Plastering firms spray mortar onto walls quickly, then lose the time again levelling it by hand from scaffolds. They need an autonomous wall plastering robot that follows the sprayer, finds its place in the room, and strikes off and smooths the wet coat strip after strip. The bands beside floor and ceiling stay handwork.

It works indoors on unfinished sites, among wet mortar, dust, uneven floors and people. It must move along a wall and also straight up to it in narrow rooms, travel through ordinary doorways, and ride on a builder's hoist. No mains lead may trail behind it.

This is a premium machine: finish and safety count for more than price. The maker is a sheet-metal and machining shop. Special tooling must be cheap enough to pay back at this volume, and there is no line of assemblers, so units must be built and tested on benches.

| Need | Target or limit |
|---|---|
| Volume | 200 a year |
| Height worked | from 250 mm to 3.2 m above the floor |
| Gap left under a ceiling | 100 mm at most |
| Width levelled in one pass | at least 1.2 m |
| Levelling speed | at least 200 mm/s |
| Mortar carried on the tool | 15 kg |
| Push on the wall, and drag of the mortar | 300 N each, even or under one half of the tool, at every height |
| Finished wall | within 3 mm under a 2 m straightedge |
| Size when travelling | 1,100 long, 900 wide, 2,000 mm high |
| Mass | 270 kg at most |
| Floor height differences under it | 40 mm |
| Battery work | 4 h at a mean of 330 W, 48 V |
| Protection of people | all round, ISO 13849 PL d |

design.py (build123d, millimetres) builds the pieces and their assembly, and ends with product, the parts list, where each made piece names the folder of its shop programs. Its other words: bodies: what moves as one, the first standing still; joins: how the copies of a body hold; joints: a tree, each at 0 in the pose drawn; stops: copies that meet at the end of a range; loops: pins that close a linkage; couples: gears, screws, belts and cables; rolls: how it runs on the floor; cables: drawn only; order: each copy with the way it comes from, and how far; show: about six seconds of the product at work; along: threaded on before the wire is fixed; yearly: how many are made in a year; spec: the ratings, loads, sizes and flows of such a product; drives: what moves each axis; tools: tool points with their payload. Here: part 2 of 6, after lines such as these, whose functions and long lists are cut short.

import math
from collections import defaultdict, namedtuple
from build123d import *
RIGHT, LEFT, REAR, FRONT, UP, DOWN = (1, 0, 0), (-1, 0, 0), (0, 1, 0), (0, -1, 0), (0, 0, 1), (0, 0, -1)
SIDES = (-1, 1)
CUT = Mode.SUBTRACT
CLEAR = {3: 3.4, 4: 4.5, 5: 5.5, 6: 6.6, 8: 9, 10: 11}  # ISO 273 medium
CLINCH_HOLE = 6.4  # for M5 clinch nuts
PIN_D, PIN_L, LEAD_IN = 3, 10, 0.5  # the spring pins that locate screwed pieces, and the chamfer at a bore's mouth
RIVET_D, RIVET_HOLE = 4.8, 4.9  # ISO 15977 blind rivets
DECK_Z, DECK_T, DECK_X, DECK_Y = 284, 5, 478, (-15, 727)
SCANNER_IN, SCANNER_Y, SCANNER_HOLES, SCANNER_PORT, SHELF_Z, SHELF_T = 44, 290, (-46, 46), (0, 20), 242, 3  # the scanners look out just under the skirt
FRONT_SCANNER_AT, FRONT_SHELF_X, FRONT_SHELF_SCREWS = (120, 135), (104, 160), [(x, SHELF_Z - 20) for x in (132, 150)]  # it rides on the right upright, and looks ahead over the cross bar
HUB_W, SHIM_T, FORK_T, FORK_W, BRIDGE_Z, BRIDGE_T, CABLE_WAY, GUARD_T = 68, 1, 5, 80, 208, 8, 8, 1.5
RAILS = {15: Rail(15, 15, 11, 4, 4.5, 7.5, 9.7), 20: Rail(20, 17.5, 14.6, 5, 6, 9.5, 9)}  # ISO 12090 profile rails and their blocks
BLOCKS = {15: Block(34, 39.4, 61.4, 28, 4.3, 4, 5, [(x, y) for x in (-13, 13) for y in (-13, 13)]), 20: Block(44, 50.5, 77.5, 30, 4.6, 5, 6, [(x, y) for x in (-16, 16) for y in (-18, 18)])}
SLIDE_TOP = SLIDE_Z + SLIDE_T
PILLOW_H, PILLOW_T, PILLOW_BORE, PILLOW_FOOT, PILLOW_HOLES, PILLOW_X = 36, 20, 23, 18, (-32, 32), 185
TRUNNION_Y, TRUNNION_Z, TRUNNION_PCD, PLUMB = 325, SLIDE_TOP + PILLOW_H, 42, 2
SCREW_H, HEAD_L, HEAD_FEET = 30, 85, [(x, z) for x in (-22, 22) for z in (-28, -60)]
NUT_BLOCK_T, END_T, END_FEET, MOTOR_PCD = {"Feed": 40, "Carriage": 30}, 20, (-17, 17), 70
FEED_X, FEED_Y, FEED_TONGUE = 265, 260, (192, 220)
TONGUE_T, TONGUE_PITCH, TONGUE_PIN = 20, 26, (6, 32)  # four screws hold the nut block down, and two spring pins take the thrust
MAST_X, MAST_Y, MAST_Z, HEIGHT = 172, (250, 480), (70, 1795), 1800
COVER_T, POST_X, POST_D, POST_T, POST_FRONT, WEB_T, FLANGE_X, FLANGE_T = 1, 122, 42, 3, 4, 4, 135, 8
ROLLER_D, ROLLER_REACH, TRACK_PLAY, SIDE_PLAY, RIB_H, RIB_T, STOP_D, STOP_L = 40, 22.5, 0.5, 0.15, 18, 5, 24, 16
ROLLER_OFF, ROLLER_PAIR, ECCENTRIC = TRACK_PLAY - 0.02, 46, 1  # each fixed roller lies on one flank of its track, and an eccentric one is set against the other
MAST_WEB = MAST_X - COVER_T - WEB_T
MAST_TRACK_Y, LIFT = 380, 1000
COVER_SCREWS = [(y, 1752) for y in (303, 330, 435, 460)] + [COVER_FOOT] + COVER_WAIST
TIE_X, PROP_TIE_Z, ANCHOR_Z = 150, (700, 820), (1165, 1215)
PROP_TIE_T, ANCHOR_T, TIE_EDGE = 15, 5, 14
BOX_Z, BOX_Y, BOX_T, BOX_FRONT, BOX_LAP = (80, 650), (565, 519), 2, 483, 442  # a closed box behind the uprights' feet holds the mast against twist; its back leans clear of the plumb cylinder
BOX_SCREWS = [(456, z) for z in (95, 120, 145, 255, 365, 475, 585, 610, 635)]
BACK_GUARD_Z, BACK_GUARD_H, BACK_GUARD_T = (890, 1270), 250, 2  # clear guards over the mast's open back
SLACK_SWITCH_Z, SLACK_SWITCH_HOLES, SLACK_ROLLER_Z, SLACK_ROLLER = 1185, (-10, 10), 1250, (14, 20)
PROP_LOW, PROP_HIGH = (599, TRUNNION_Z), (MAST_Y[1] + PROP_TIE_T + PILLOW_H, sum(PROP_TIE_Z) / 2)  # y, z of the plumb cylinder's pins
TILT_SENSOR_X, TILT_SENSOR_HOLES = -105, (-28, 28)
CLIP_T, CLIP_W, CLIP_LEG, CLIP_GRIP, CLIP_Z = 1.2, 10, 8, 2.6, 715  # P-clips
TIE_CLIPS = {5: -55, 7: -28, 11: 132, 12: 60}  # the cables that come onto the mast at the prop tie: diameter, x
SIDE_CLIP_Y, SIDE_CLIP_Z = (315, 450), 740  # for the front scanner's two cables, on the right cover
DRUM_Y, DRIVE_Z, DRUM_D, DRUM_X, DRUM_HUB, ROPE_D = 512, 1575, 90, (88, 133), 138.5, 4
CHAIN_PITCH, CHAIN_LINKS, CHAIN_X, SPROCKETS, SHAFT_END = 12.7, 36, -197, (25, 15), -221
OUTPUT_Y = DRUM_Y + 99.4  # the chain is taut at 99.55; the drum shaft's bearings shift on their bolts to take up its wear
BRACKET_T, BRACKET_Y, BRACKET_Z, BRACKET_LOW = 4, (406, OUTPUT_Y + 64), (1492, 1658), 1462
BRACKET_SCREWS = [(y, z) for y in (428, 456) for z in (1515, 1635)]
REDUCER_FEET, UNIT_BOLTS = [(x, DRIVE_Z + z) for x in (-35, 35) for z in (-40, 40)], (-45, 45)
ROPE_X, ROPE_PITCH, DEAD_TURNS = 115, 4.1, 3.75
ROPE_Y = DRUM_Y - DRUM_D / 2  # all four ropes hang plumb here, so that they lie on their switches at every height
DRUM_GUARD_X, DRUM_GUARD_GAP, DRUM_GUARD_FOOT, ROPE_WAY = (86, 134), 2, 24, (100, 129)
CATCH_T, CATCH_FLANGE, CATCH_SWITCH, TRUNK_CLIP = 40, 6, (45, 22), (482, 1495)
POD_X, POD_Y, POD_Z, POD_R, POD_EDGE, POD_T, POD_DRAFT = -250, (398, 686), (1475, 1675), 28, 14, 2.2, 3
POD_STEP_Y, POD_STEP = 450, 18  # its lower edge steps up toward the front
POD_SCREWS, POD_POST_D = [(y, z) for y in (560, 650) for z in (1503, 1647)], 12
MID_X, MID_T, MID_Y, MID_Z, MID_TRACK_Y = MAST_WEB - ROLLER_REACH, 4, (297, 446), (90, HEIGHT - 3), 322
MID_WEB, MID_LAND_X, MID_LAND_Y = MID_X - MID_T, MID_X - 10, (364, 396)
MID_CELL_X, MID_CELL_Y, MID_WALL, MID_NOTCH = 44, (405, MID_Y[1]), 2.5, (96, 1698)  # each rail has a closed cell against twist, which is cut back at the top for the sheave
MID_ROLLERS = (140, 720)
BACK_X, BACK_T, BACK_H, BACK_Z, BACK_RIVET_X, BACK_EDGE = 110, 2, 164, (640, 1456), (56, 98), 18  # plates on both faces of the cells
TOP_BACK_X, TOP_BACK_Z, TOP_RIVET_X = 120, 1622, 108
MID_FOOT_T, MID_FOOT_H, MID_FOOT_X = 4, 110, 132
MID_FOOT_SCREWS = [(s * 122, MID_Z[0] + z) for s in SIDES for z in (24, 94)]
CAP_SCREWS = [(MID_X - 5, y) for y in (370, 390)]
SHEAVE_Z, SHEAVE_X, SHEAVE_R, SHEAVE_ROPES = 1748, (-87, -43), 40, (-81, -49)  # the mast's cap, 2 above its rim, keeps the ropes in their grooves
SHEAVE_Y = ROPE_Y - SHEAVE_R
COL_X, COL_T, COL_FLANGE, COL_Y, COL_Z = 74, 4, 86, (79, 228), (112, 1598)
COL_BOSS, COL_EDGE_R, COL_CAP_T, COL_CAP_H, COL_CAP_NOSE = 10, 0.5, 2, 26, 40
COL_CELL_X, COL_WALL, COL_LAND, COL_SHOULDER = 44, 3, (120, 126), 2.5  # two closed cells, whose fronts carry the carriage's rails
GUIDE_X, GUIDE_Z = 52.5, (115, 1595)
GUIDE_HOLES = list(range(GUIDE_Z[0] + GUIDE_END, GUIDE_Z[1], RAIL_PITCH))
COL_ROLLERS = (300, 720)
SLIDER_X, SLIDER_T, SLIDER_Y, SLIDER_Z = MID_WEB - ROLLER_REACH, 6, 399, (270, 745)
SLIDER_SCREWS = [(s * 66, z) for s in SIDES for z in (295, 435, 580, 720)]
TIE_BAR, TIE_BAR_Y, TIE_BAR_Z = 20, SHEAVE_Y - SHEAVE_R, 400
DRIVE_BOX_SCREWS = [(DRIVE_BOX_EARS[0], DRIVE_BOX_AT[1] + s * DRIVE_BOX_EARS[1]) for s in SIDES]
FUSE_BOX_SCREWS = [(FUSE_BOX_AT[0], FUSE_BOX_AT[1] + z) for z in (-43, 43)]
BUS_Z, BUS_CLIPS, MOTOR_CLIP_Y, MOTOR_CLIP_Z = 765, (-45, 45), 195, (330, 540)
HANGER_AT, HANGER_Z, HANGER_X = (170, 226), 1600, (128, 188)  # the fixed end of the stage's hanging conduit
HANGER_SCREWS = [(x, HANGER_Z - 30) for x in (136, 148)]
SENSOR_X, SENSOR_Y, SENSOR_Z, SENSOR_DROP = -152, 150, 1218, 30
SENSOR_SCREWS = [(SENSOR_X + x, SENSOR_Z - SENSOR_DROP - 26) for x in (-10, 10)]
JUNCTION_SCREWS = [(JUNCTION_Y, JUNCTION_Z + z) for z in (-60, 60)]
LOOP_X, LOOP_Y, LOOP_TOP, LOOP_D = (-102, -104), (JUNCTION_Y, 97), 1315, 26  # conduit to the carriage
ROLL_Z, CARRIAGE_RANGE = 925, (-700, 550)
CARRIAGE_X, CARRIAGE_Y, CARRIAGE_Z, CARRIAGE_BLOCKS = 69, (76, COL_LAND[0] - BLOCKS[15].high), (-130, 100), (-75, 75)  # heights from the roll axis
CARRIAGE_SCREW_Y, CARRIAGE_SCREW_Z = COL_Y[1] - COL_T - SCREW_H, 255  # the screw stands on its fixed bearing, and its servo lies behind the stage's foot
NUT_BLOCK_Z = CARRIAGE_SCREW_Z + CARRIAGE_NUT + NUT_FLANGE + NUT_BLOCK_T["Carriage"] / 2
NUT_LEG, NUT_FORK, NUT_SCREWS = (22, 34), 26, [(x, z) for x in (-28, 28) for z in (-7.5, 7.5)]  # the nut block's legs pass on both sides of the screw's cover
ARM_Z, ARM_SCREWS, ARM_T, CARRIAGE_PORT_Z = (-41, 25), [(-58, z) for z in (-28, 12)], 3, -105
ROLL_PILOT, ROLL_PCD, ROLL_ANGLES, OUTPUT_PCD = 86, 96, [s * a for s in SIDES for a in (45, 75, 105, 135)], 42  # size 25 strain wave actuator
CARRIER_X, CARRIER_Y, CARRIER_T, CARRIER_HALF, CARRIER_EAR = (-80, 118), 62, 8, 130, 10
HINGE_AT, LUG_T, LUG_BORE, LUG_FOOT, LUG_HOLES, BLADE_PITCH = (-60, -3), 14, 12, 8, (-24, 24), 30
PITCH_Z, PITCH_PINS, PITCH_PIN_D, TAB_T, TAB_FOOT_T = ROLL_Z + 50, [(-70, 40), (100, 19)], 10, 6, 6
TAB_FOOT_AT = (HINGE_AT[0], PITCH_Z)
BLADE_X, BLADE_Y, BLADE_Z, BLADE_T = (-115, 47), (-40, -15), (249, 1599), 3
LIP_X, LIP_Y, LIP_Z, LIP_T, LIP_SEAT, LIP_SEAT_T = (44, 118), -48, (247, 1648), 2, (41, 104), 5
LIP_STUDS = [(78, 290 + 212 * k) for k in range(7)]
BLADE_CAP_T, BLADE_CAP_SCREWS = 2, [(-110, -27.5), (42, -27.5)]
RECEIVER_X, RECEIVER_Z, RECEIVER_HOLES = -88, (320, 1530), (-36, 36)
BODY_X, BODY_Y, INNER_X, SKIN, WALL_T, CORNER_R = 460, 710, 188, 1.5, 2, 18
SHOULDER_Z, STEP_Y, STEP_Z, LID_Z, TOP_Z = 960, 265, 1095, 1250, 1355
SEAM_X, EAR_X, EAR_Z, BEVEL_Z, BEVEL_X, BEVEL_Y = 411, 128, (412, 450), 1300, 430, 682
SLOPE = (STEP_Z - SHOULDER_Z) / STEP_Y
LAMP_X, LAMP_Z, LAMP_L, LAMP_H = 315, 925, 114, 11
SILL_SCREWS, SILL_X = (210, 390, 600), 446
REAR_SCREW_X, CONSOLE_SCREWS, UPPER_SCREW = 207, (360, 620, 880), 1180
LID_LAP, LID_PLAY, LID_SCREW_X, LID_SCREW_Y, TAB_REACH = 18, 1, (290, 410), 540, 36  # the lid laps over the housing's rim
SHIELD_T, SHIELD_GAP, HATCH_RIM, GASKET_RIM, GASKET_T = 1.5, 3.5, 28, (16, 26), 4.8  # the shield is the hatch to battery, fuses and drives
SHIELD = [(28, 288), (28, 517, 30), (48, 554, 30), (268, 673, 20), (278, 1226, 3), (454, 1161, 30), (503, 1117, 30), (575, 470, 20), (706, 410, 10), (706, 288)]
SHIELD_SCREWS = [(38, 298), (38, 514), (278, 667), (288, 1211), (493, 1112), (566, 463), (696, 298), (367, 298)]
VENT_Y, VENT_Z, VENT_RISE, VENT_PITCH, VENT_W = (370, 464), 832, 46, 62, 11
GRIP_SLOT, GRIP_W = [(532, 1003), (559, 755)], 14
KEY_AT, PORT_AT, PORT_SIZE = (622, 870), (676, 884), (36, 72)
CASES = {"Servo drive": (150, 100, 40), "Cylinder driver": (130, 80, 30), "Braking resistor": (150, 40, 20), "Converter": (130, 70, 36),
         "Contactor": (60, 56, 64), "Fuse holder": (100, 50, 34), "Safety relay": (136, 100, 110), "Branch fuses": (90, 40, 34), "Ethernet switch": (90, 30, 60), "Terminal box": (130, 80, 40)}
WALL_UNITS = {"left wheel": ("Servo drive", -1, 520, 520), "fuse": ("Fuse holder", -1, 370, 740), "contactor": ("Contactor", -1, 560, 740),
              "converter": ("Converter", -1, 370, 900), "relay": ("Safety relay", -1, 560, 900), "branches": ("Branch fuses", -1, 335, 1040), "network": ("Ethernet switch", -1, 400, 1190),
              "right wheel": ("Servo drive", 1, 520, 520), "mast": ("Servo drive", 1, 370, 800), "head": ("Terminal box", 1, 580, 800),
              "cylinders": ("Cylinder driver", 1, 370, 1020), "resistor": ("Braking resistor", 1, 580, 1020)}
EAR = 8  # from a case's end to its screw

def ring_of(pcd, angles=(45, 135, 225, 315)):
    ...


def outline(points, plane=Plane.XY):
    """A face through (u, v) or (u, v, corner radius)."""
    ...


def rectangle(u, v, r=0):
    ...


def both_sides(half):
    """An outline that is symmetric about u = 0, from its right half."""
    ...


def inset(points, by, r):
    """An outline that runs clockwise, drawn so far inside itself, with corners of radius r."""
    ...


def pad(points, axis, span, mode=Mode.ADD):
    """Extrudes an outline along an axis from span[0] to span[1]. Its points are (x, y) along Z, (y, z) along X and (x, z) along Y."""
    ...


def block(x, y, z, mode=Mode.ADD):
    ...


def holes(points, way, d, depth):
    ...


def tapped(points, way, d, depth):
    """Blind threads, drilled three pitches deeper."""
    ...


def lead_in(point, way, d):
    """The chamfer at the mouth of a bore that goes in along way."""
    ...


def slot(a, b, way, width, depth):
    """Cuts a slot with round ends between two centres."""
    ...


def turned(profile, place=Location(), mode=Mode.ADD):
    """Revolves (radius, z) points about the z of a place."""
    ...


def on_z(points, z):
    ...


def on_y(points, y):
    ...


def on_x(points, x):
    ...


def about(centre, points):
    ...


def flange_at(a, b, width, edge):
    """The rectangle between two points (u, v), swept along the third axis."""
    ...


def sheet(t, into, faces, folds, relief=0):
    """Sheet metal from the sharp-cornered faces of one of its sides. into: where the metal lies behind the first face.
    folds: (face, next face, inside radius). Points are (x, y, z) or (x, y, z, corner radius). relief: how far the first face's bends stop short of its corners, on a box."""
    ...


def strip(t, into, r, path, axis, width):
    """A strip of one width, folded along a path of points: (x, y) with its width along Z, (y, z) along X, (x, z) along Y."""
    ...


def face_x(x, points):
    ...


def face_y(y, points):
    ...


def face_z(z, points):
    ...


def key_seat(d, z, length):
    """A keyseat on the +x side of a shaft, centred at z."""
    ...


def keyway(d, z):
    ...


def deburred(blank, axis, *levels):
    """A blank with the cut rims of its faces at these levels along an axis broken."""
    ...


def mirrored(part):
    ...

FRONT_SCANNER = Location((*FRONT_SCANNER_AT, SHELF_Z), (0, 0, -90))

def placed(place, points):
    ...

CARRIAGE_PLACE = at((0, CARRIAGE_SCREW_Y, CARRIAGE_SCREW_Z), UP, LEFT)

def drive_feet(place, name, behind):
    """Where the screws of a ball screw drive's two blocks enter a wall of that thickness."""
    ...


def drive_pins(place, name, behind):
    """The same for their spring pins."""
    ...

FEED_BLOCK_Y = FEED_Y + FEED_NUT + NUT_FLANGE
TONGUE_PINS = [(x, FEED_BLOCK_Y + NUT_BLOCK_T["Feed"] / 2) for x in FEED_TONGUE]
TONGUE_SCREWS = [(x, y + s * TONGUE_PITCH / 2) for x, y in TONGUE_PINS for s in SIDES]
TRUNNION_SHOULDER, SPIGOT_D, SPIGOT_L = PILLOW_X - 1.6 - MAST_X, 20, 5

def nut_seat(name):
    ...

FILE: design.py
def make_feed_nut_block():
    over, reach = SLIDE_TOP - DECK_Z - SCREW_H, FEED_X - FEED_TONGUE[0] + 9
    top = over + TONGUE_T
    with BuildPart() as nut:
        pad([(-28, -27, 8), (28, -27, 8), (28, over, 5.5), (reach, over), (reach, top, 3), (-28, top, 12)], "Z", (0, NUT_BLOCK_T["Feed"]))
        nut_seat("Feed")
        for spots, d in ((TONGUE_SCREWS, CLEAR[6]), (TONGUE_PINS, TONGUE_PIN[0])):
            holes([(FEED_X - x, top, y - FEED_BLOCK_Y) for x, y in spots], FRONT, d, TONGUE_T)
    return nut.part


def make_carriage_nut_block():
    reach, thick = CARRIAGE_SCREW_Y - CARRIAGE_Y[1], NUT_BLOCK_T["Carriage"]
    with BuildPart() as nut:
        pad(both_sides([(NUT_LEG[1], -27, 8), (NUT_LEG[1], reach), (NUT_LEG[0], reach), (NUT_LEG[0], NUT_FORK, 5.5)]), "Z", (0, thick))
        nut_seat("Carriage")
        tapped([(x, reach, thick / 2 + z) for x, z in NUT_SCREWS], FRONT, 6, 12)
    return nut.part


# ---------------------------------------------------------------- fixed mast

def track(web, y):
    """The two ribs of a roller track, as they stand inward from a web at x = web, from rear to front."""
    near, far = ROLLER_D / 2 + TRACK_PLAY, ROLLER_D / 2 + RIB_T
    return [(web, y + far), (web - RIB_H, y + far), (web - RIB_H, y + near), (web, y + near), (web, y - near), (web - RIB_H, y - near), (web - RIB_H, y - far), (web, y - far)]


def roller_spots(y, heights):
    """(y, z) of a stage's fixed rollers, which lie on the flanks that the head's weight presses them to, and of the eccentric ones beside them."""
    low, high = heights
    return [(y + ROLLER_OFF, low), (y - ROLLER_OFF, high)], [(y - ROLLER_OFF, low + ROLLER_PAIR), (y + ROLLER_OFF, high - ROLLER_PAIR)]


def stops_of(rollers):
    """The heights of a track's stops, for rollers at these heights."""
    return rollers[0] - (ROLLER_D + STOP_D) / 2, rollers[1] + LIFT + (ROLLER_D + STOP_D) / 2


def tie_screws(span):
    return [(s * TIE_X, z) for s in SIDES for z in (span[0] + TIE_EDGE, span[1] - TIE_EDGE)]


MAST_SECTION = [(POST_X, MAST_Y[0], 3), (MAST_X - COVER_T, MAST_Y[0]), (MAST_X - COVER_T, MAST_Y[1]), (FLANGE_X, MAST_Y[1]), (FLANGE_X, MAST_Y[1] - FLANGE_T), (MAST_WEB, MAST_Y[1] - FLANGE_T),
                *track(MAST_WEB, MAST_TRACK_Y), (MAST_WEB, MAST_Y[0] + POST_D), (POST_X, MAST_Y[0] + POST_D, 3)]
MAST_VOID = rectangle((POST_X + POST_T, MAST_WEB), (MAST_Y[0] + POST_FRONT, MAST_Y[0] + POST_D - POST_T))
TRUNNION_SCREWS = about((TRUNNION_Y, TRUNNION_Z), ring_of(TRUNNION_PCD))
MAST_STOPS = [(MAST_TRACK_Y, z) for z in stops_of(MID_ROLLERS)]
BACK_GUARD_SCREWS = [p for z in BACK_GUARD_Z for p in tie_screws((z, z + BACK_GUARD_H))]
SIDE_CLIP_SCREWS = [(y, SIDE_CLIP_Z + 5.5 + CLIP_LEG) for y in SIDE_CLIP_Y]


def plain_upright():
    with BuildPart() as upright:
        pad(MAST_SECTION, "Z", MAST_Z)
        pad(MAST_VOID, "Z", MAST_Z, CUT)
        holes(on_x(TRUNNION_SCREWS + BRACKET_SCREWS, MAST_WEB), RIGHT, CLEAR[6], WEB_T)
        holes([(MAST_WEB, TRUNNION_Y, TRUNNION_Z)], RIGHT, SPIGOT_D, WEB_T)
        holes(on_x(MAST_STOPS, MAST_WEB), RIGHT, CLEAR[8], WEB_T)
        holes(on_x(COVER_SCREWS + SIDE_CLIP_SCREWS, MAST_WEB), RIGHT, 4, WEB_T)
        holes(on_x(BOX_SCREWS, MAST_WEB), RIGHT, CLINCH_HOLE, WEB_T)
        holes([(x, MAST_Y[1], z) for span in (PROP_TIE_Z, ANCHOR_Z) for x, z in tie_screws(span) if x > 0], FRONT, 6, FLANGE_T)
        holes([(x, MAST_Y[1], z) for x, z in BACK_GUARD_SCREWS if x > 0], FRONT, 4, FLANGE_T)
    return deburred(upright.part, Axis.Z, *MAST_Z)


def make_right_upright():
    with BuildPart() as upright:
        add(plain_upright())
        holes(on_y(HANGER_SCREWS + FRONT_SHELF_SCREWS, MAST_Y[0]), REAR, 4, POST_FRONT)
    return upright.part


def make_left_upright():
    with BuildPart() as upright:
        add(mirrored(plain_upright()))
        holes(on_y(SENSOR_SCREWS, MAST_Y[0]), REAR, 4, POST_FRONT)
    return upright.part


def make_mast_cover():
    with BuildPart() as cover:
        pad(rectangle(MAST_Y, MAST_Z), "X", (0, COVER_T))
        holes(on_x(TRUNNION_SCREWS + BRACKET_SCREWS + BOX_SCREWS, 0), RIGHT, 7, COVER_T)
        holes([(0, TRUNNION_Y, TRUNNION_Z)], RIGHT, SPIGOT_D + 1, COVER_T)
        holes(on_x(MAST_STOPS, 0), RIGHT, CLEAR[8], COVER_T)
        holes(on_x(COVER_SCREWS + SIDE_CLIP_SCREWS, 0), RIGHT, 5.2, COVER_T)
    return cover.part


TIE_SPAN = (COVER_T - MAST_X, MAST_X - COVER_T)


def back_box_blank():  # its cheeks lap the mast's sides; the corners are welded
    x, end = MAST_X + BOX_T, MAST_X - 0.5
    low, high = zip(BOX_Y, BOX_Z)
    cheek = [low, high, (BOX_LAP, BOX_Z[1], 5), (BOX_LAP, BOX_Z[0], 5)]
    faces = [[(-x, *low), (x, *low), (x, *high), (-x, *high)], *[face_x(s * x, cheek) for s in SIDES], *[face_z(z, rectangle((-end, end), (BOX_FRONT, y))) for y, z in (low, high)]]
    with BuildPart() as box:
        sheet(BOX_T, (0, BOX_Z[0] - BOX_Z[1], BOX_Y[1] - BOX_Y[0]), faces, [(0, k, BOX_T) for k in (1, 2, 3, 4)], relief=2 * BOX_T + 1)
        for s in SIDES:
            holes(on_x(BOX_SCREWS, s * MAST_X), (s, 0, 0), CLEAR[5], BOX_T)
        holes([(s * TIE_X, BOX_FRONT + 20, BOX_Z[0]) for s in SIDES], UP, 8, BOX_T)  # drains
    return box.part


def make_back_box():
    return deburred(back_box_blank(), Axis.X, *(s * x for s in SIDES for x in (MAST_X, MAST_X + BOX_T)))


def make_back_box_sheet():  # welded in all round, it closes the box
    with BuildPart() as plate:
        block((-MAST_X, MAST_X), (0, BOX_T), (BOX_Z[0] + BOX_T, BOX_Z[1] - BOX_T))
    return plate.part


def make_scanner_bracket():
    top = SHELF_Z + ARM_T
    with BuildPart() as bracket:
        strip(ARM_T, FRONT, ARM_T, [(MAST_Y[0], top - 34), (MAST_Y[0], top), (FRONT_SCANNER_AT[1] + SCANNER_HOLES[0] - 10, top)], "X", FRONT_SHELF_X)
        holes(on_y(FRONT_SHELF_SCREWS, MAST_Y[0]), FRONT, CLEAR[4], ARM_T)
        holes(placed(FRONT_SCANNER, [(x, 0, 0) for x in SCANNER_HOLES]), UP, 4, ARM_T)
        holes(placed(FRONT_SCANNER, [(*SCANNER_PORT, 0)]), UP, 16, ARM_T)
    return bracket.part


CLIP_SCREWS = [(x - d / 2 - CLIP_LEG, CLIP_Z) for d, x in TIE_CLIPS.items()]


def make_prop_tie():
    with BuildPart() as tie:
        pad(rectangle(TIE_SPAN, PROP_TIE_Z, 5), "Y", (0, PROP_TIE_T))
        holes(on_y(tie_screws(PROP_TIE_Z), 0), REAR, CLEAR[6], PROP_TIE_T)
        holes([(0, 0, PROP_HIGH[1] + z) for z in PILLOW_HOLES], REAR, 8, PROP_TIE_T)
        holes([(TILT_SENSOR_X, 0, PROP_HIGH[1] + z) for z in TILT_SENSOR_HOLES] + on_y(CLIP_SCREWS, 0), REAR, 4, PROP_TIE_T)
    return tie.part


ANCHOR_TAB, ROPE_EDGE = ANCHOR_Z[0] - 12, 10
SLACK_SWITCH_X = (-ROPE_X, *SHEAVE_ROPES, ROPE_X)  # one for each rope
SLACK_SWITCH_SCREWS = [(x + dx, SLACK_SWITCH_Z) for x in SLACK_SWITCH_X for dx in SLACK_SWITCH_HOLES]


def make_anchor_bar():
    rear, tab = MAST_Y[1] + ANCHOR_T, (SHEAVE_ROPES[0] - 18, SHEAVE_ROPES[1] + 18)
    with BuildPart() as bar:
        sheet(ANCHOR_T, FRONT, [face_y(rear, [(TIE_SPAN[0], ANCHOR_Z[0], 5), (tab[0], ANCHOR_Z[0]), (tab[0], ANCHOR_TAB), (tab[1], ANCHOR_TAB), (tab[1], ANCHOR_Z[0]),
                                              (TIE_SPAN[1], ANCHOR_Z[0], 5), (TIE_SPAN[1], ANCHOR_Z[1], 5), (TIE_SPAN[0], ANCHOR_Z[1], 5)]),
                                face_z(ANCHOR_TAB, [(tab[0], rear), (tab[1], rear), (tab[1], ROPE_Y - ROPE_EDGE, 5), (tab[0], ROPE_Y - ROPE_EDGE, 5)])], [(0, 1, 5)])
        holes(on_y(tie_screws(ANCHOR_Z), rear), FRONT, CLEAR[6], ANCHOR_T)
        holes([(x, ROPE_Y, ANCHOR_TAB) for x in SHEAVE_ROPES], UP, CLEAR[8], ANCHOR_T)
        holes(on_y(SLACK_SWITCH_SCREWS, rear), FRONT, 4, ANCHOR_T)
    return bar.part


def make_back_guard():
    with BuildPart() as guard:
        pad(rectangle(TIE_SPAN, (0, BACK_GUARD_H), 5), "Y", (0, BACK_GUARD_T))
        holes(on_y(tie_screws((0, BACK_GUARD_H)), 0), REAR, 5, BACK_GUARD_T)
    return guard.part


def make_conduit_hanger():
    with BuildPart() as hanger:
        strip(ARM_T, FRONT, ARM_T, [(MAST_Y[0], HANGER_Z - 40), (MAST_Y[0], HANGER_Z), (HANGER_AT[1] - 18, HANGER_Z)], "X", HANGER_X)
        holes(on_y(HANGER_SCREWS, MAST_Y[0]), FRONT, CLEAR[4], ARM_T)
        holes([(*HANGER_AT, HANGER_Z)], DOWN, 20.4, ARM_T)
    return hanger.part


STOP_PROFILE = [(4, 0), (STOP_D / 2 - 0.5, 0), (STOP_D / 2, 0.5), (STOP_D / 2, STOP_L - 0.5), (STOP_D / 2 - 0.5, STOP_L), (4, STOP_L)]


def make_track_stop():  # tapped M8
    with BuildPart() as stop:
        turned(STOP_PROFILE)
    return stop.part


# ---------------------------------------------------------------- lift drive: the shafts' z is the machine's x

UNIT_HOLES = {s: [(y, DRIVE_Z + z) for y in ((DRUM_Y, OUTPUT_Y) if s < 0 else (DRUM_Y,)) for z in UNIT_BOLTS] for s in SIDES}
BRACKET_X, BRACKET_IN = MAST_X + BRACKET_T, BRACKET_Y[1] - BRACKET_T
BARREL_R = (DRUM_D - ROPE_D) / 2
CHEEK_R = BARREL_R + 2.5 * ROPE_D
DRUM_GUARD_R = CHEEK_R + DRUM_GUARD_GAP
DRUM_GUARD_SCREWS = [(sum(DRUM_GUARD_X) / 2, DRIVE_Z + s * (DRUM_GUARD_R + 14)) for s in SIDES]
TRUNK_CLIP_SCREW = (TRUNK_CLIP[0], TRUNK_CLIP[1] + 5.5 + CLIP_LEG)


def pod_outline(grow):
    """The pod's rim from its upper front corner down, drawn so much larger."""
    front, rear, low, high, jog = POD_Y[0] - grow, POD_Y[1] + grow, POD_Z[0] - grow, POD_Z[1] + grow, POD_STEP_Y - grow * math.tan(math.radians(22.5))
    r = POD_R + grow
    return [(front, high, r), (front, low + POD_STEP, r), (jog, low + POD_STEP, POD_R - grow), (jog + POD_STEP, low, r), (rear, low, r), (rear, high, r)]


def make_drive_bracket():
    gap = BRACKET_Y[0] - POD_Y[0]
    heel = [(BRACKET_Y[1], BRACKET_Z[1]), (BRACKET_Y[1] - 12, BRACKET_Z[1]), (BRACKET_Y[1] - 24, POD_Z[1] - gap)]
    cheek = [*heel, *pod_outline(-gap)[:4], *((y, 2 * DRIVE_Z - z) for y, z in reversed(heel))]  # it closes the pod
    web = both_sides([(BRACKET_X - 30, BRACKET_LOW, 5), (BRACKET_X - 12, BRACKET_Z[0]), (BRACKET_X, BRACKET_Z[0]), (BRACKET_X, BRACKET_Z[1])])
    with BuildPart() as bracket:
        sheet(BRACKET_T, FRONT, [face_y(BRACKET_Y[1], web), face_x(-BRACKET_X, cheek), face_x(BRACKET_X, cheek)], [(0, 1, BRACKET_T), (0, 2, BRACKET_T)])
        holes(on_y(REDUCER_FEET, BRACKET_Y[1]), FRONT, CLEAR[8], BRACKET_T)
        for s in SIDES:
            holes(on_x(BRACKET_SCREWS, s * MAST_X), (s, 0, 0), CLEAR[6], BRACKET_T)
            holes(on_x(UNIT_HOLES[s], s * MAST_X), (s, 0, 0), CLEAR[10], BRACKET_T)
            holes([(s * x, BRACKET_Y[1], z) for x, z in DRUM_GUARD_SCREWS], FRONT, CLEAR[5], BRACKET_T)
            slot((s * MAST_X, DRUM_Y, DRIVE_Z), (s * MAST_X, BRACKET_Y[0] - 20, DRIVE_Z), (s, 0, 0), 35, BRACKET_T)  # the drum shaft slides in here
        holes(on_x([TRUNK_CLIP_SCREW], MAST_X), RIGHT, 4, BRACKET_T)
        holes(on_x(POD_SCREWS, -MAST_X), LEFT, CLEAR[4], BRACKET_T)
        holes([(-MAST_X, OUTPUT_Y, DRIVE_Z)], LEFT, 35, BRACKET_T)
    return bracket.part


SPROCKET_KEY, DRUM_KEY, CATCH_KEY = (SHAFT_END + 15, 25), ((DRUM_X[0] + DRUM_HUB) / 2, 25), (BRACKET_X + CATCH_T / 2, 25)
CATCH_END = BRACKET_X + CATCH_T - 4
SEAT_R = 19.99 / 2  # 20 h7, in the flange bearings and the sprockets
SPROCKET_END = [(0, SHAFT_END), (9, SHAFT_END), (SEAT_R, SHAFT_END + 1), (SEAT_R, -DRUM_HUB)]
DRUM_SHAFT_PROFILE = [*SPROCKET_END, (11, -DRUM_HUB), (11, -DRUM_X[0]), (13, -DRUM_X[0]), (13, DRUM_X[0]), (11, DRUM_X[0]), (11, DRUM_HUB), (SEAT_R, DRUM_HUB), (SEAT_R, CATCH_END - 1), (9, CATCH_END), (0, CATCH_END)]
DRUM_SHAFT_KEYS = [(20, *SPROCKET_KEY), (22, -DRUM_KEY[0], DRUM_KEY[1]), (22, *DRUM_KEY), (20, *CATCH_KEY)]
REDUCER_HALF = 46
OUTPUT_SHAFT_PROFILE = [*SPROCKET_END, (14.5, -DRUM_HUB), (14.5, -REDUCER_HALF), (12.5, -REDUCER_HALF),
                        (12.5, REDUCER_HALF), (11.95, REDUCER_HALF), (11.95, REDUCER_HALF + 1.3), (12.5, REDUCER_HALF + 1.3), (12.5, REDUCER_HALF + 4), (11.5, REDUCER_HALF + 5), (0, REDUCER_HALF + 5)]
OUTPUT_SHAFT_KEYS = [(20, *SPROCKET_KEY), (25, 0, 50)]


def make_drum_shaft():
    with BuildPart() as shaft:
        turned(DRUM_SHAFT_PROFILE)
        for seat in DRUM_SHAFT_KEYS:
            key_seat(*seat)
    return shaft.part


def make_output_shaft():
    with BuildPart() as shaft:
        turned(OUTPUT_SHAFT_PROFILE)
        for seat in OUTPUT_SHAFT_KEYS:
            key_seat(*seat)
    return shaft.part


DRUM_W, DRUM_L = DRUM_X[1] - DRUM_X[0], DRUM_HUB - DRUM_X[0]  # the barrel, 39 wide, takes the dead turns and three and a half working ones in one layer, 34 wide
NIPPLE_R, ROPE_SLOT = 33, (5, 8)
DRUM_PROFILE = [(11.5, 0), (CHEEK_R, 0), (CHEEK_R, 3), (BARREL_R, 3), (BARREL_R, DRUM_W - 3), (CHEEK_R, DRUM_W - 3), (CHEEK_R, DRUM_W),
                (18, DRUM_W), (18, DRUM_L), (11.5, DRUM_L), (11, DRUM_L - 0.5), (11, 0.5)]


def make_drum():
    with BuildPart() as drum:
        turned(DRUM_PROFILE)
        keyway(22, (0, DRUM_L))
        holes([(-NIPPLE_R, 0, 0)], UP, 9, DRUM_W)  # takes the barrel nipple on the rope's end
        slot((-NIPPLE_R, 0, 0), (-CHEEK_R, 0, 0), UP, *ROPE_SLOT)  # the rope is laid in here, and comes out beside the inner cheek
    return drum.part


def drum_guard(s):
    """It wraps the drum so closely that a slack rope can't pass the cheeks, and keeps fingers from the nip."""
    x, r, front, foot = [s * x for x in DRUM_GUARD_X], DRUM_GUARD_R, DRUM_Y - DRUM_GUARD_R, DRUM_GUARD_R + DRUM_GUARD_FOOT
    path = [(y, DRIVE_Z + z) for y, z in ((BRACKET_IN, -foot), (BRACKET_IN, -r), (front, -r), (front, r), (BRACKET_IN, r), (BRACKET_IN, foot))]
    faces = [flange_at(a, b, x, lambda y, z, w: (w, y, z)) for a, b in zip(path, path[1:])]
    centre = (front + CHEEK_R, DRIVE_Z - DRUM_GUARD_GAP)
    with BuildPart() as guard:
        sheet(GUARD_T, FRONT, faces, [(0, 1, GUARD_T), (1, 2, CHEEK_R), (2, 3, CHEEK_R), (3, 4, GUARD_T)])
        pad([centre, *about(centre, ring_of(4 * r, (204, 230)))], "X", sorted(s * x for x in ROPE_WAY), CUT)
        holes([(s * x, BRACKET_IN, z) for x, z in DRUM_GUARD_SCREWS], FRONT, CLINCH_HOLE, GUARD_T)
    return guard.part

def make_left_drum_guard():
    return drum_guard(-1)


def make_right_drum_guard():
    return drum_guard(1)


POD_RIM, POD_POST_L = -MAST_X - 0.5, -BRACKET_X - POD_X - POD_T


def pod_form(inset, beyond=0):
    """The pod's shape, so far inside its outer face, drawn on beyond its rim."""
    rim = pod_outline(beyond * math.tan(math.radians(POD_DRAFT)) - inset)
    with BuildPart() as form:
        extrude(outline(rim, Plane.YZ.offset(POD_RIM + beyond)), POD_RIM + beyond - POD_X - inset, dir=LEFT, taper=POD_DRAFT)
        fillet(form.edges().group_by(Axis.X)[0], POD_EDGE - inset)
    return form.part


def make_pod():
    outer, inner = pod_form(0), pod_form(POD_T, 1)
    with BuildPart() as pod:
        add(outer)
        add(inner, mode=CUT)
        holes([(-205, POD_STEP_Y + 50, POD_Z[0])], UP, 8, 10)  # drain
    return pod.part


def make_pod_post():
    with BuildPart() as post:
        turned([(1.65, 0), (POD_POST_D / 2, 0), (POD_POST_D / 2, POD_POST_L), (0, POD_POST_L), (0, 17), (1.65, 16)])  # the hole takes a 4.2 tapping screw
    return post.part


# ---------------------------------------------------------------- middle stage

MID_SECTION = [(MID_X, MID_Y[0]), (MID_X, MID_Y[1]), (MID_CELL_X, MID_Y[1], 2), (MID_CELL_X, MID_CELL_Y[0], 2), (MID_WEB, MID_CELL_Y[0]), (MID_WEB, MID_LAND_Y[1]),
               (MID_LAND_X, MID_LAND_Y[1]), (MID_LAND_X, MID_LAND_Y[0]), (MID_WEB, MID_LAND_Y[0]), *track(MID_WEB, MID_TRACK_Y)[:-1]]
MID_VOID = rectangle((MID_CELL_X + MID_WALL, MID_WEB), (MID_CELL_Y[0] + MID_WALL, MID_CELL_Y[1] - MID_WALL))
MID_STOPS = [(MID_TRACK_Y, z) for z in stops_of(COL_ROLLERS)]
PLATE_RIVETS = [(s * x, z) for s in SIDES for x in BACK_RIVET_X for z in (BACK_EDGE, BACK_H / 2, BACK_H - BACK_EDGE)]
BACK_RIVETS = [p for z in BACK_Z for p in about((0, z), PLATE_RIVETS)]
TOP_RIVETS = [(s * x, z) for s in SIDES for x, top in ((BACK_RIVET_X[0], MID_NOTCH[1]), (TOP_RIVET_X, MID_Z[1])) for z in (TOP_BACK_Z + BACK_EDGE, top - BACK_EDGE)]


def make_right_stage_rail():
    with BuildPart() as rail:
        pad(MID_SECTION, "Z", MID_Z)
        pad(MID_VOID, "Z", MID_Z, CUT)
        block((0, MID_NOTCH[0]), MID_CELL_Y, (MID_NOTCH[1], MID_Z[1]), CUT)
        for spots, d in zip(roller_spots(MAST_TRACK_Y, MID_ROLLERS), (10, 10.2)):
            holes(on_x(spots, MID_X), LEFT, d, MID_X - MID_LAND_X)
        holes(on_x(MID_STOPS + [(SHEAVE_Y, SHEAVE_Z)], MID_X), LEFT, CLEAR[8], MID_T)
        holes([(x, MID_CELL_Y[0], z) for x, z in BACK_RIVETS + TOP_RIVETS if x > 0], REAR, RIVET_HOLE, MID_WALL)
        for spots, d in ((BACK_RIVETS, RIVET_HOLE), (MID_FOOT_SCREWS, CLEAR[6])):
            holes([(x, MID_CELL_Y[1], z) for x, z in spots if x > 0], FRONT, d, MID_WALL)
        tapped(on_z(CAP_SCREWS, MID_Z[1]), DOWN, 5, 12)
    return deburred(rail.part, Axis.Z, MID_Z[0])


def make_left_stage_rail():
    return mirrored(make_right_stage_rail())


def make_back_plate():
    with BuildPart() as plate:
        pad(rectangle((-BACK_X, BACK_X), (0, BACK_H), 3), "Y", (0, BACK_T))
        holes(on_y(PLATE_RIVETS, 0), REAR, RIVET_HOLE, BACK_T)
    return plate.part


def make_top_back_plate():
    left, right, top = SHEAVE_X[0] - 4, SHEAVE_X[1] + 4, MID_Z[1]
    with BuildPart() as plate:
        pad([(-TOP_BACK_X, TOP_BACK_Z, 3), (TOP_BACK_X, TOP_BACK_Z, 3), (TOP_BACK_X, top), (right, top), (right, MID_NOTCH[1], 4), (left, MID_NOTCH[1], 4), (left, top), (-TOP_BACK_X, top)], "Y", (0, BACK_T))
        holes(on_y(TOP_RIVETS, 0), REAR, RIVET_HOLE, BACK_T)
    return plate.part


def make_stage_foot():  # the lift ropes pull here
    with BuildPart() as foot:
        strip(MID_FOOT_T, REAR, 1.5 * MID_FOOT_T, [(MID_Y[1], MID_Z[0] + MID_FOOT_H), (MID_Y[1], MID_Z[0]), (ROPE_Y + ROPE_EDGE, MID_Z[0])], "X", (-MID_FOOT_X, MID_FOOT_X))
        holes(on_y(MID_FOOT_SCREWS, MID_Y[1]), REAR, CLEAR[6], MID_FOOT_T)
        holes([(s * ROPE_X, ROPE_Y, MID_Z[0]) for s in SIDES], UP, CLEAR[8], MID_FOOT_T)
    return foot.part


def make_mast_cap():
    with BuildPart() as cap:
        pad(rectangle((-MAST_X, MAST_X), MAST_Y, 3), "Z", (0, HEIGHT - MID_Z[1]))
        holes([(s * x, y, 0) for s in SIDES for x, y in CAP_SCREWS], UP, CLEAR[5], HEIGHT - MID_Z[1])
    return cap.part


AXLE_THREAD, AXLE_SEAT = 18, 19.98 / 2  # 20 g6: the inner rings stand still under their load, and slide on by hand
AXLE_PROFILE = [(0, -MID_WEB), (9, -MID_WEB), (AXLE_SEAT, 1 - MID_WEB), (AXLE_SEAT, SHEAVE_X[1]), (12, SHEAVE_X[1]), (12, MID_WEB - 1), (11, MID_WEB), (0, MID_WEB)]


def make_sheave_axle():
    with BuildPart() as axle:
        turned(AXLE_PROFILE)
        tapped([(0, 0, -MID_WEB)], UP, 8, AXLE_THREAD)
        tapped([(0, 0, MID_WEB)], DOWN, 8, AXLE_THREAD)
    return axle.part


SLEEVE_L = MID_WEB + SHEAVE_X[0] - 0.2  # the end screw draws the rail against the axle, not against the bearings
SLEEVE_PROFILE = [(10.1, 0), (12.5, 0), (12.5, SLEEVE_L), (10.1, SLEEVE_L)]


def make_axle_sleeve():
    with BuildPart() as sleeve:
        turned(SLEEVE_PROFILE)
    return sleeve.part


def groove(z, width):
    return [(SHEAVE_R + 7, z - width / 2), (SHEAVE_R - width / 2, z - width / 2), (SHEAVE_R - width / 2, z + width / 2), (SHEAVE_R + 7, z + width / 2)]


SHEAVE_SEAT = 41.92 / 2  # grips the bearings
SHEAVE_PROFILE = [(21.5, SHEAVE_X[0]), (SHEAVE_R + 7, SHEAVE_X[0]), *(p for x in SHEAVE_ROPES for p in groove(x, ROPE_D + 1)), (SHEAVE_R + 7, SHEAVE_X[1]), (21.5, SHEAVE_X[1]), (SHEAVE_SEAT, SHEAVE_X[1] - 0.5),
                  (SHEAVE_SEAT, SHEAVE_X[1] - 12), (19, SHEAVE_X[1] - 12), (19, SHEAVE_X[0] + 12), (SHEAVE_SEAT, SHEAVE_X[0] + 12), (SHEAVE_SEAT, SHEAVE_X[0] + 0.5)]


def make_sheave():  # a groove for each rope, on two 6004 bearings
    with BuildPart() as sheave:
        turned(SHEAVE_PROFILE)
    return sheave.part


# ---------------------------------------------------------------- inner stage and carriage

COL_WEB, COL_BACK = COL_X - COL_T, COL_Y[1] - COL_T
COL_LIP, GUIDE_EDGE = COL_X - COL_WALL, GUIDE_X + RAILS[15].wide / 2
COL_CELL = [(COL_CELL_X + COL_WALL, COL_LAND[1]), (COL_WEB, COL_LAND[1]), (COL_WEB, COL_BACK - COL_BOSS), (COL_WEB - COL_BOSS, COL_BACK - COL_BOSS), (COL_WEB - COL_BOSS, COL_BACK), (COL_CELL_X + COL_WALL, COL_BACK)]
COL_NOTCH, COL_NOTCH_R = (SCREW_H + 2, CARRIAGE_SCREW_Z - HEAD_L + 2), 3.5  # the carriage's servo reaches through the back here
MOTOR_CLIP_SCREWS = [(MOTOR_CLIP_Y - 3.5 - CLIP_LEG, z) for z in MOTOR_CLIP_Z]
BUS_SCREWS = [(x, BUS_Z + 3.5 + CLIP_LEG) for x in BUS_CLIPS]
COL_CAP_SCREWS = [(s * (COL_WEB - 4), COL_BACK - 4) for s in SIDES]


def col_section(stock=0):
    """stock: left on the rails' seats and their shoulders, which are milled."""
    seat, edge = COL_LAND[0] - stock, GUIDE_EDGE - stock
    return both_sides([(COL_FLANGE, COL_Y[1], COL_EDGE_R), (COL_FLANGE, COL_BACK, COL_EDGE_R), (COL_X, COL_BACK), (COL_X, COL_Y[0], COL_EDGE_R), (COL_LIP, COL_Y[0], COL_EDGE_R), (COL_LIP, COL_LAND[0] - COL_SHOULDER),
                       (edge, COL_LAND[0] - COL_SHOULDER), (edge, seat), (COL_CELL_X, seat), (COL_CELL_X, COL_BACK)])


def make_inner_stage():
    with BuildPart() as stage:
        pad(col_section(), "Z", COL_Z)
        for s in SIDES:
            pad([(s * x, y) for x, y in COL_CELL], "Z", COL_Z, CUT)
            holes([(s * GUIDE_X, COL_LAND[0], z) for z in GUIDE_HOLES], REAR, 4, COL_LAND[1] - COL_LAND[0])
        holes(on_y(SLIDER_SCREWS, COL_Y[1]), FRONT, 6, COL_T + COL_BOSS)
        holes(drive_feet(CARRIAGE_PLACE, "Carriage", COL_T), FRONT, CLEAR[6], COL_T)
        holes(drive_pins(CARRIAGE_PLACE, "Carriage", COL_T), FRONT, PIN_D, COL_T)
        holes(on_y(BUS_SCREWS, COL_Y[1]), FRONT, 4, COL_T)
        holes(on_x(JUNCTION_SCREWS, -COL_X), RIGHT, 4, COL_T)
        holes(on_x(DRIVE_BOX_SCREWS + FUSE_BOX_SCREWS + MOTOR_CLIP_SCREWS, COL_X), LEFT, 4, COL_T)
        pad(both_sides([(COL_NOTCH[0], COL_Z[0]), (*COL_NOTCH, COL_NOTCH_R)]), "Y", (COL_BACK, COL_Y[1]), CUT)
        tapped(on_z(COL_CAP_SCREWS, COL_Z[1]), DOWN, 5, 12)
    return deburred(stage.part, Axis.Z, COL_Z[0])


def make_stage_cap():
    top, x = COL_Z[1] + COL_CAP_T, COL_FLANGE + COL_CAP_T + 2
    flange = [(COL_Y[0], top), (COL_Y[1], top), (COL_Y[1], top - COL_CAP_H), (COL_Y[0] + COL_CAP_NOSE, top - COL_CAP_H), (COL_Y[0], top - 3 * COL_CAP_T)]
    with BuildPart() as cap:
        sheet(COL_CAP_T, DOWN, [face_z(top, rectangle((-x, x), COL_Y)), *[face_x(s * x, flange) for s in SIDES]], [(0, k, COL_CAP_T) for k in (1, 2)])
        holes(on_z(COL_CAP_SCREWS, top), DOWN, CLEAR[5], COL_CAP_T)
    return cap.part


def make_slider():  # carries the inner stage on its rollers
    with BuildPart() as slider:
        strip(SLIDER_T, RIGHT, 1.5 * SLIDER_T, both_sides([(-SLIDER_X, SLIDER_Y), (-SLIDER_X, COL_Y[1])]), "Z", SLIDER_Z)
        holes(on_y(SLIDER_SCREWS, COL_Y[1]), REAR, CLEAR[6], SLIDER_T)
        holes([(0, COL_Y[1], z) for z in (365, 508, 650)], REAR, 100, SLIDER_T)
        for s in SIDES:
            holes(on_x(sum(roller_spots(MID_TRACK_Y, COL_ROLLERS), []), s * SLIDER_X), (-s, 0, 0), 10.2, SLIDER_T)
            holes([(s * SLIDER_X, TIE_BAR_Y, TIE_BAR_Z)], (-s, 0, 0), CLEAR[8], SLIDER_T)
            slot((s * SLIDER_X, MID_TRACK_Y - 5, 430), (s * SLIDER_X, MID_TRACK_Y - 5, 610), (-s, 0, 0), 80, SLIDER_T)
    return slider.part


TIE_BAR_X = SLIDER_X - SLIDER_T


def make_tie_bar():
    with BuildPart() as bar:
        block((-TIE_BAR_X, TIE_BAR_X), (-TIE_BAR / 2, TIE_BAR / 2), (-TIE_BAR / 2, TIE_BAR / 2))
        holes([(x, 0, TIE_BAR / 2) for x in SHEAVE_ROPES], DOWN, CLEAR[8], TIE_BAR)
        for s in SIDES:
            tapped([(s * TIE_BAR_X, 0, 0)], (-s, 0, 0), 8, 16)
    return bar.part


def make_sensor_bracket():
    shelf = SENSOR_Z - SENSOR_DROP
    with BuildPart() as bracket:
        strip(ARM_T, FRONT, ARM_T, [(MAST_Y[0], shelf - 36), (MAST_Y[0], shelf), (SENSOR_Y + ARM_T, shelf), (SENSOR_Y + ARM_T, SENSOR_Z + 22)], "X", (SENSOR_X - 20, SENSOR_X + 20))
        holes(on_y(SENSOR_SCREWS, MAST_Y[0]), FRONT, CLEAR[4], ARM_T)
        holes([(SENSOR_X, SENSOR_Y, SENSOR_Z)], REAR, 30.4, ARM_T)
    return bracket.part


CARRIAGE_T, CARRIAGE_PORT_D = CARRIAGE_Y[1] - CARRIAGE_Y[0], 30
GUIDE_SCREWS = [p for s in SIDES for z in CARRIAGE_BLOCKS for p in about((s * GUIDE_X, z), BLOCKS[15].holes)]
CARRIAGE_CLIP = (-27, CARRIAGE_PORT_Z)  # it keeps the roll actuator's cable from the turning carrier
CARRIAGE_CLIP_SCREW = (CARRIAGE_CLIP[0], CARRIAGE_CLIP[1] + 3.5 + CLIP_LEG)
CARRIAGE_NUT_SCREWS = about((0, NUT_BLOCK_Z - ROLL_Z), NUT_SCREWS)


def make_carriage():  # its origin is on the roll axis
    with BuildPart() as carriage:
        block((-CARRIAGE_X, CARRIAGE_X), CARRIAGE_Y, CARRIAGE_Z)
        for spots, d in (([(0, 0)], ROLL_PILOT), ([(0, CARRIAGE_PORT_Z)], CARRIAGE_PORT_D), (GUIDE_SCREWS, CLEAR[4]), (CARRIAGE_NUT_SCREWS, CLEAR[6]),
                         (ring_of(ROLL_PCD, ROLL_ANGLES) + ARM_SCREWS, 5), ([CARRIAGE_CLIP_SCREW], 4)):
            holes(on_y(spots, CARRIAGE_Y[0]), REAR, d, CARRIAGE_T)
        lead_in((0, CARRIAGE_Y[1], 0), FRONT, ROLL_PILOT)
    return carriage.part


ARM_TOP = ARM_Z[1] + 9


def make_conduit_arm():  # its origin is on the roll axis
    y, x = CARRIAGE_Y[0] - ARM_T, -COL_X - 10
    with BuildPart() as arm:
        sheet(ARM_T, REAR, [face_y(y, [(x, ARM_Z[0]), (-47, ARM_Z[0], 5), (-47, ARM_Z[1], 5), (x, ARM_Z[1])]),
                            face_x(x, [(y, ARM_Z[0]), (y, ARM_Z[1]), (y + 8, ARM_Z[1]), (y + 8, ARM_TOP), (y + 42, ARM_TOP), (y + 42, ARM_Z[1]), (y + 110, ARM_Z[1], 5), (y + 110, ARM_Z[0], 5)]),
                            face_z(ARM_TOP, [(x, y + 8), (x, y + 42), (x - 36, y + 42, 5), (x - 36, y + 8, 5)])], [(0, 1, ARM_T), (1, 2, ARM_T)])
        holes(on_y(ARM_SCREWS, y), REAR, CLEAR[5], ARM_T)
        holes([(LOOP_X[1], LOOP_Y[1], ARM_TOP)], UP, 20.4, ARM_T)
    return arm.part


# ---------------------------------------------------------------- head

CARRIER_FACE = CARRIER_Y - CARRIER_T
TAB_SCREWS = [(x, z) for x in (-28, 28) for z in (-14, 14)]  # along x and z from the middle of the tab's foot
HUB_SCREWS = ring_of(OUTPUT_PCD, range(0, 360, 60))


def make_carrier():  # its origin is on the roll axis
    (left, right), (x, y), arm = CARRIER_X, HINGE_AT, PITCH_Z - ROLL_Z
    back = [(left, -CARRIER_HALF), (CARRIER_EAR, -CARRIER_HALF), (CARRIER_EAR, 25 - CARRIER_HALF, 10), (right, arm - 30, 10), (right, arm + 30, 10),
            (CARRIER_EAR, CARRIER_HALF - 25, 10), (CARRIER_EAR, CARRIER_HALF), (left, CARRIER_HALF)]
    ear = [(left, CARRIER_Y), (CARRIER_EAR, CARRIER_Y), (CARRIER_EAR, CARRIER_Y - 36, 5), (x + 6, y - 10, 9), (x - 9, y - 10, 9), (left, CARRIER_Y - 36, 5)]
    with BuildPart() as carrier:
        sheet(CARRIER_T, FRONT, [face_y(CARRIER_Y, back), *[face_z(s * CARRIER_HALF, ear) for s in SIDES]], [(0, k, 1.5 * CARRIER_T) for k in (1, 2)])
        holes(on_y(HUB_SCREWS, CARRIER_Y), FRONT, CLEAR[8], CARRIER_T)
        holes([(0, CARRIER_Y, 0)], FRONT, 20.2, CARRIER_T)  # the output's pilot
        for s in SIDES:
            holes([(x, y, s * CARRIER_HALF)], (0, 0, -s), 8, CARRIER_T)
    return carrier.part


def cylinder_tab(reach, half):
    """A tab that lies in a cylinder's fork: the pin is at the origin, the welded edge at y = -reach."""
    pad(both_sides([(half, -reach), (half, 4 - reach), (11, 11, 10)]), "Z", (-TAB_T / 2, TAB_T / 2))
    holes([(0, 0, -TAB_T / 2)], UP, PITCH_PIN_D, TAB_T)


def make_blade_tab():
    with BuildPart() as tab:
        cylinder_tab(PITCH_PINS[0][1] - BLADE_Y[1] - TAB_FOOT_T, 19)
    return tab.part


def make_tab_foot():
    with BuildPart() as foot:
        pad(rectangle((-38, 38), (-22, 22), 4), "Y", (0, TAB_FOOT_T))
        holes(on_y(TAB_SCREWS, 0), REAR, CLEAR[6], TAB_FOOT_T)
    return foot.part


def make_carrier_tab():
    with BuildPart() as tab:
        cylinder_tab(CARRIER_FACE - PITCH_PINS[1][1], 17)
    return tab.part


LUG_H = HINGE_AT[1] - BLADE_Y[1]
LUG_Z = CARRIER_HALF + 1.1  # from the roll axis to a lug's inner face


def make_hinge_lug():  # takes a 10 x 12 flanged bush
    with BuildPart() as lug:
        pad(both_sides([(33, -LUG_H), (33, LUG_FOOT - LUG_H, 2), (14, LUG_FOOT - LUG_H, 4), (14, 13, 12)]), "Z", (0, LUG_T))
        holes([(0, 0, 0)], UP, LUG_BORE, LUG_T)
        lead_in((0, 0, 0), UP, LUG_BORE)
        holes([(x, LUG_FOOT - LUG_H, LUG_T / 2) for x in LUG_HOLES], FRONT, CLEAR[6], LUG_FOOT)
    return lug.part


BLADE_LAND = 6  # the back wall's thickness where it is tapped
BLADE_SECTION = [(BLADE_X[0], BLADE_Y[0], 2), (LIP_SEAT[0], BLADE_Y[0]), (LIP_SEAT[0], LIP_Y), (LIP_SEAT[1], LIP_Y), (LIP_SEAT[1], LIP_Y + LIP_SEAT_T), (BLADE_X[1], LIP_Y + LIP_SEAT_T),
                 (BLADE_X[1], BLADE_Y[1], 2), (BLADE_X[0], BLADE_Y[1], 2)]
BLADE_VOIDS = [[(BLADE_X[0] + BLADE_T, BLADE_Y[0] + BLADE_T), (-27, BLADE_Y[0] + BLADE_T), (-27, BLADE_Y[1] - BLADE_LAND), (BLADE_X[0] + 9, BLADE_Y[1] - BLADE_LAND), (BLADE_X[0] + 9, -32), (BLADE_X[0] + BLADE_T, -32)],
               [(-24, BLADE_Y[0] + BLADE_T), (BLADE_X[1] - BLADE_T, BLADE_Y[0] + BLADE_T), (BLADE_X[1] - BLADE_T, -32), (BLADE_X[1] - 9, -32), (BLADE_X[1] - 9, -23), (BLADE_X[1] - BLADE_T, -23),
                (BLADE_X[1] - BLADE_T, BLADE_Y[1] - BLADE_T), (-24, BLADE_Y[1] - BLADE_T)]]
LUG_SCREWS = [(HINGE_AT[0] + x, ROLL_Z + s * (LUG_Z + LUG_T / 2)) for s in SIDES for x in LUG_HOLES]
BLADE_TAB_SCREWS = about(TAB_FOOT_AT, TAB_SCREWS)
RECEIVER_SCREWS = [(RECEIVER_X, z + dz) for z in RECEIVER_Z for dz in RECEIVER_HOLES]


def make_blade():
    with BuildPart() as blade:
        pad(BLADE_SECTION, "Z", BLADE_Z)
        for void in BLADE_VOIDS:
            pad(void, "Z", BLADE_Z, CUT)
        holes(on_y(LIP_STUDS, LIP_Y), REAR, 6.6, LIP_SEAT_T)
        holes(on_y(LUG_SCREWS + BLADE_TAB_SCREWS, BLADE_Y[1]), FRONT, 6, BLADE_LAND)
        holes(on_y(RECEIVER_SCREWS, BLADE_Y[1]), FRONT, 4, BLADE_LAND)
        tapped(on_z(BLADE_CAP_SCREWS, BLADE_Z[0]), UP, 4, 10)
        tapped(on_z(BLADE_CAP_SCREWS, BLADE_Z[1]), DOWN, 4, 10)
    return deburred(blade.part, Axis.Z, *BLADE_Z)


def make_lip():
    with BuildPart() as lip:
        pad(rectangle(LIP_X, LIP_Z, 2), "Y", (-LIP_T, 0))
        holes(on_y(LIP_STUDS, 0), FRONT, 5, LIP_T)  # for flush clinch studs
    return lip.part


def make_blade_cap():
    with BuildPart() as cap:
        pad(rectangle((BLADE_X[0] - 1, BLADE_X[1] + 1), BLADE_Y, 2), "Z", (0, BLADE_CAP_T))
        holes(on_z(BLADE_CAP_SCREWS, 0), UP, CLEAR[4], BLADE_CAP_T)
    return cap.part


# ---------------------------------------------------------------- housings: s is -1 on the left and 1 on the right

def hand(s, faces):
    return [[(s * p[0], *p[1:]) for p in face] for face in faces]


BEND_R, GAP = 2, SKIN + 0.1
VENTS = [((VENT_Y[1], VENT_Z + k * VENT_PITCH), (VENT_Y[0], VENT_Z + k * VENT_PITCH + VENT_RISE)) for k in range(4)]
RIM_Z, LID_SCREW_Z, STANDOFF_D = LID_Z + LID_LAP, LID_Z + LID_LAP / 2, 7.1
PORT_SCREWS = [(PORT_AT[0], PORT_AT[1] + z) for z in (-28, 28)]


def side_panel(s):
    sill, under = (SILL_SCREWS[0] - 110, SILL_SCREWS[-1] + 25), SHOULDER_Z - 1
    side = face_x(BODY_X, [(0, DECK_Z), (BODY_Y, DECK_Z), (BODY_Y, RIM_Z), (STEP_Y, RIM_Z), (STEP_Y, STEP_Z), (0, SHOULDER_Z)])
    faces = [side, face_y(0, rectangle((SEAM_X + 0.5, BODY_X), (DECK_Z, under + 1))), face_y(STEP_Y, rectangle((SEAM_X + 0.5, BODY_X), (STEP_Z + 3, RIM_Z))),
             face_z(DECK_Z, rectangle((BODY_X - 26, BODY_X), sill)), face_y(BODY_Y, rectangle((INNER_X, BODY_X), (DECK_Z, RIM_Z)))]
    with BuildPart() as panel:
        sheet(SKIN, (-s, 0, 0), hand(s, faces), [(0, 1, CORNER_R), (0, 2, BEND_R), (0, 3, BEND_R), (0, 4, BEND_R)])
        skin, inward = s * BODY_X, (-s, 0, 0)
        holes([(s * SILL_X, y, DECK_Z) for y in SILL_SCREWS], UP, CLINCH_HOLE, SKIN)
        holes([(s * REAR_SCREW_X, BODY_Y, z) for z in (*CONSOLE_SCREWS, UPPER_SCREW)], FRONT, CLEAR[5], SKIN)
        holes([(s * x, BODY_Y, LID_SCREW_Z) for x in LID_SCREW_X], FRONT, CLINCH_HOLE, SKIN)
        pad(inset(SHIELD, HATCH_RIM, 15), "X", (skin - SKIN, skin + SKIN), CUT)  # behind the shield
        holes(on_x(SHIELD_SCREWS, skin), inward, STANDOFF_D, SKIN)
        slot((skin, *GRIP_SLOT[0]), (skin, *GRIP_SLOT[1]), inward, GRIP_W, SKIN)
        if s < 0:
            holes(on_x([KEY_AT], skin), inward, 22.3, SKIN)
            holes(on_x([PORT_AT], skin), inward, 28, SKIN)
            holes(on_x(PORT_SCREWS, skin), inward, CLEAR[4], SKIN)
    return panel.part


def make_left_side_panel():
    return side_panel(-1)


def make_right_side_panel():
    return side_panel(1)


def shoulder(x, y, r=0):
    return (x, y, SHOULDER_Z + SLOPE * y, r) if r else (x, y, SHOULDER_Z + SLOPE * y)


def front_panel(s):
    edge = BODY_X - SKIN - 0.05
    faces = [face_y(0, [(EAR_X, DECK_Z), (SEAM_X, DECK_Z), (SEAM_X, SHOULDER_Z), (INNER_X, SHOULDER_Z), (INNER_X, EAR_Z[1]), (EAR_X, EAR_Z[0], 8)]),
             [shoulder(INNER_X, 0), shoulder(SEAM_X, 0), shoulder(SEAM_X, 2), shoulder(edge, 2, CORNER_R + 2), shoulder(edge, STEP_Y - 2), shoulder(SEAM_X, STEP_Y - 2), shoulder(SEAM_X, STEP_Y), shoulder(INNER_X, STEP_Y)],
             face_y(STEP_Y, rectangle((INNER_X, SEAM_X), (STEP_Z, RIM_Z)))]
    with BuildPart() as panel:
        sheet(SKIN, REAR, hand(s, faces), [(0, 1, SKIN), (1, 2, BEND_R)])
        slot((s * (LAMP_X - LAMP_L / 2 + LAMP_H / 2), 0, LAMP_Z), (s * (LAMP_X + LAMP_L / 2 - LAMP_H / 2), 0, LAMP_Z), REAR, LAMP_H, SKIN)
    return panel.part


def make_left_front_panel():
    return front_panel(-1)


def make_right_front_panel():
    return front_panel(1)


def unit_studs(s):
    return [(y + end * (CASES[name][0] / 2 + EAR), z) for name, side, y, z in WALL_UNITS.values() if side == s for end in SIDES]
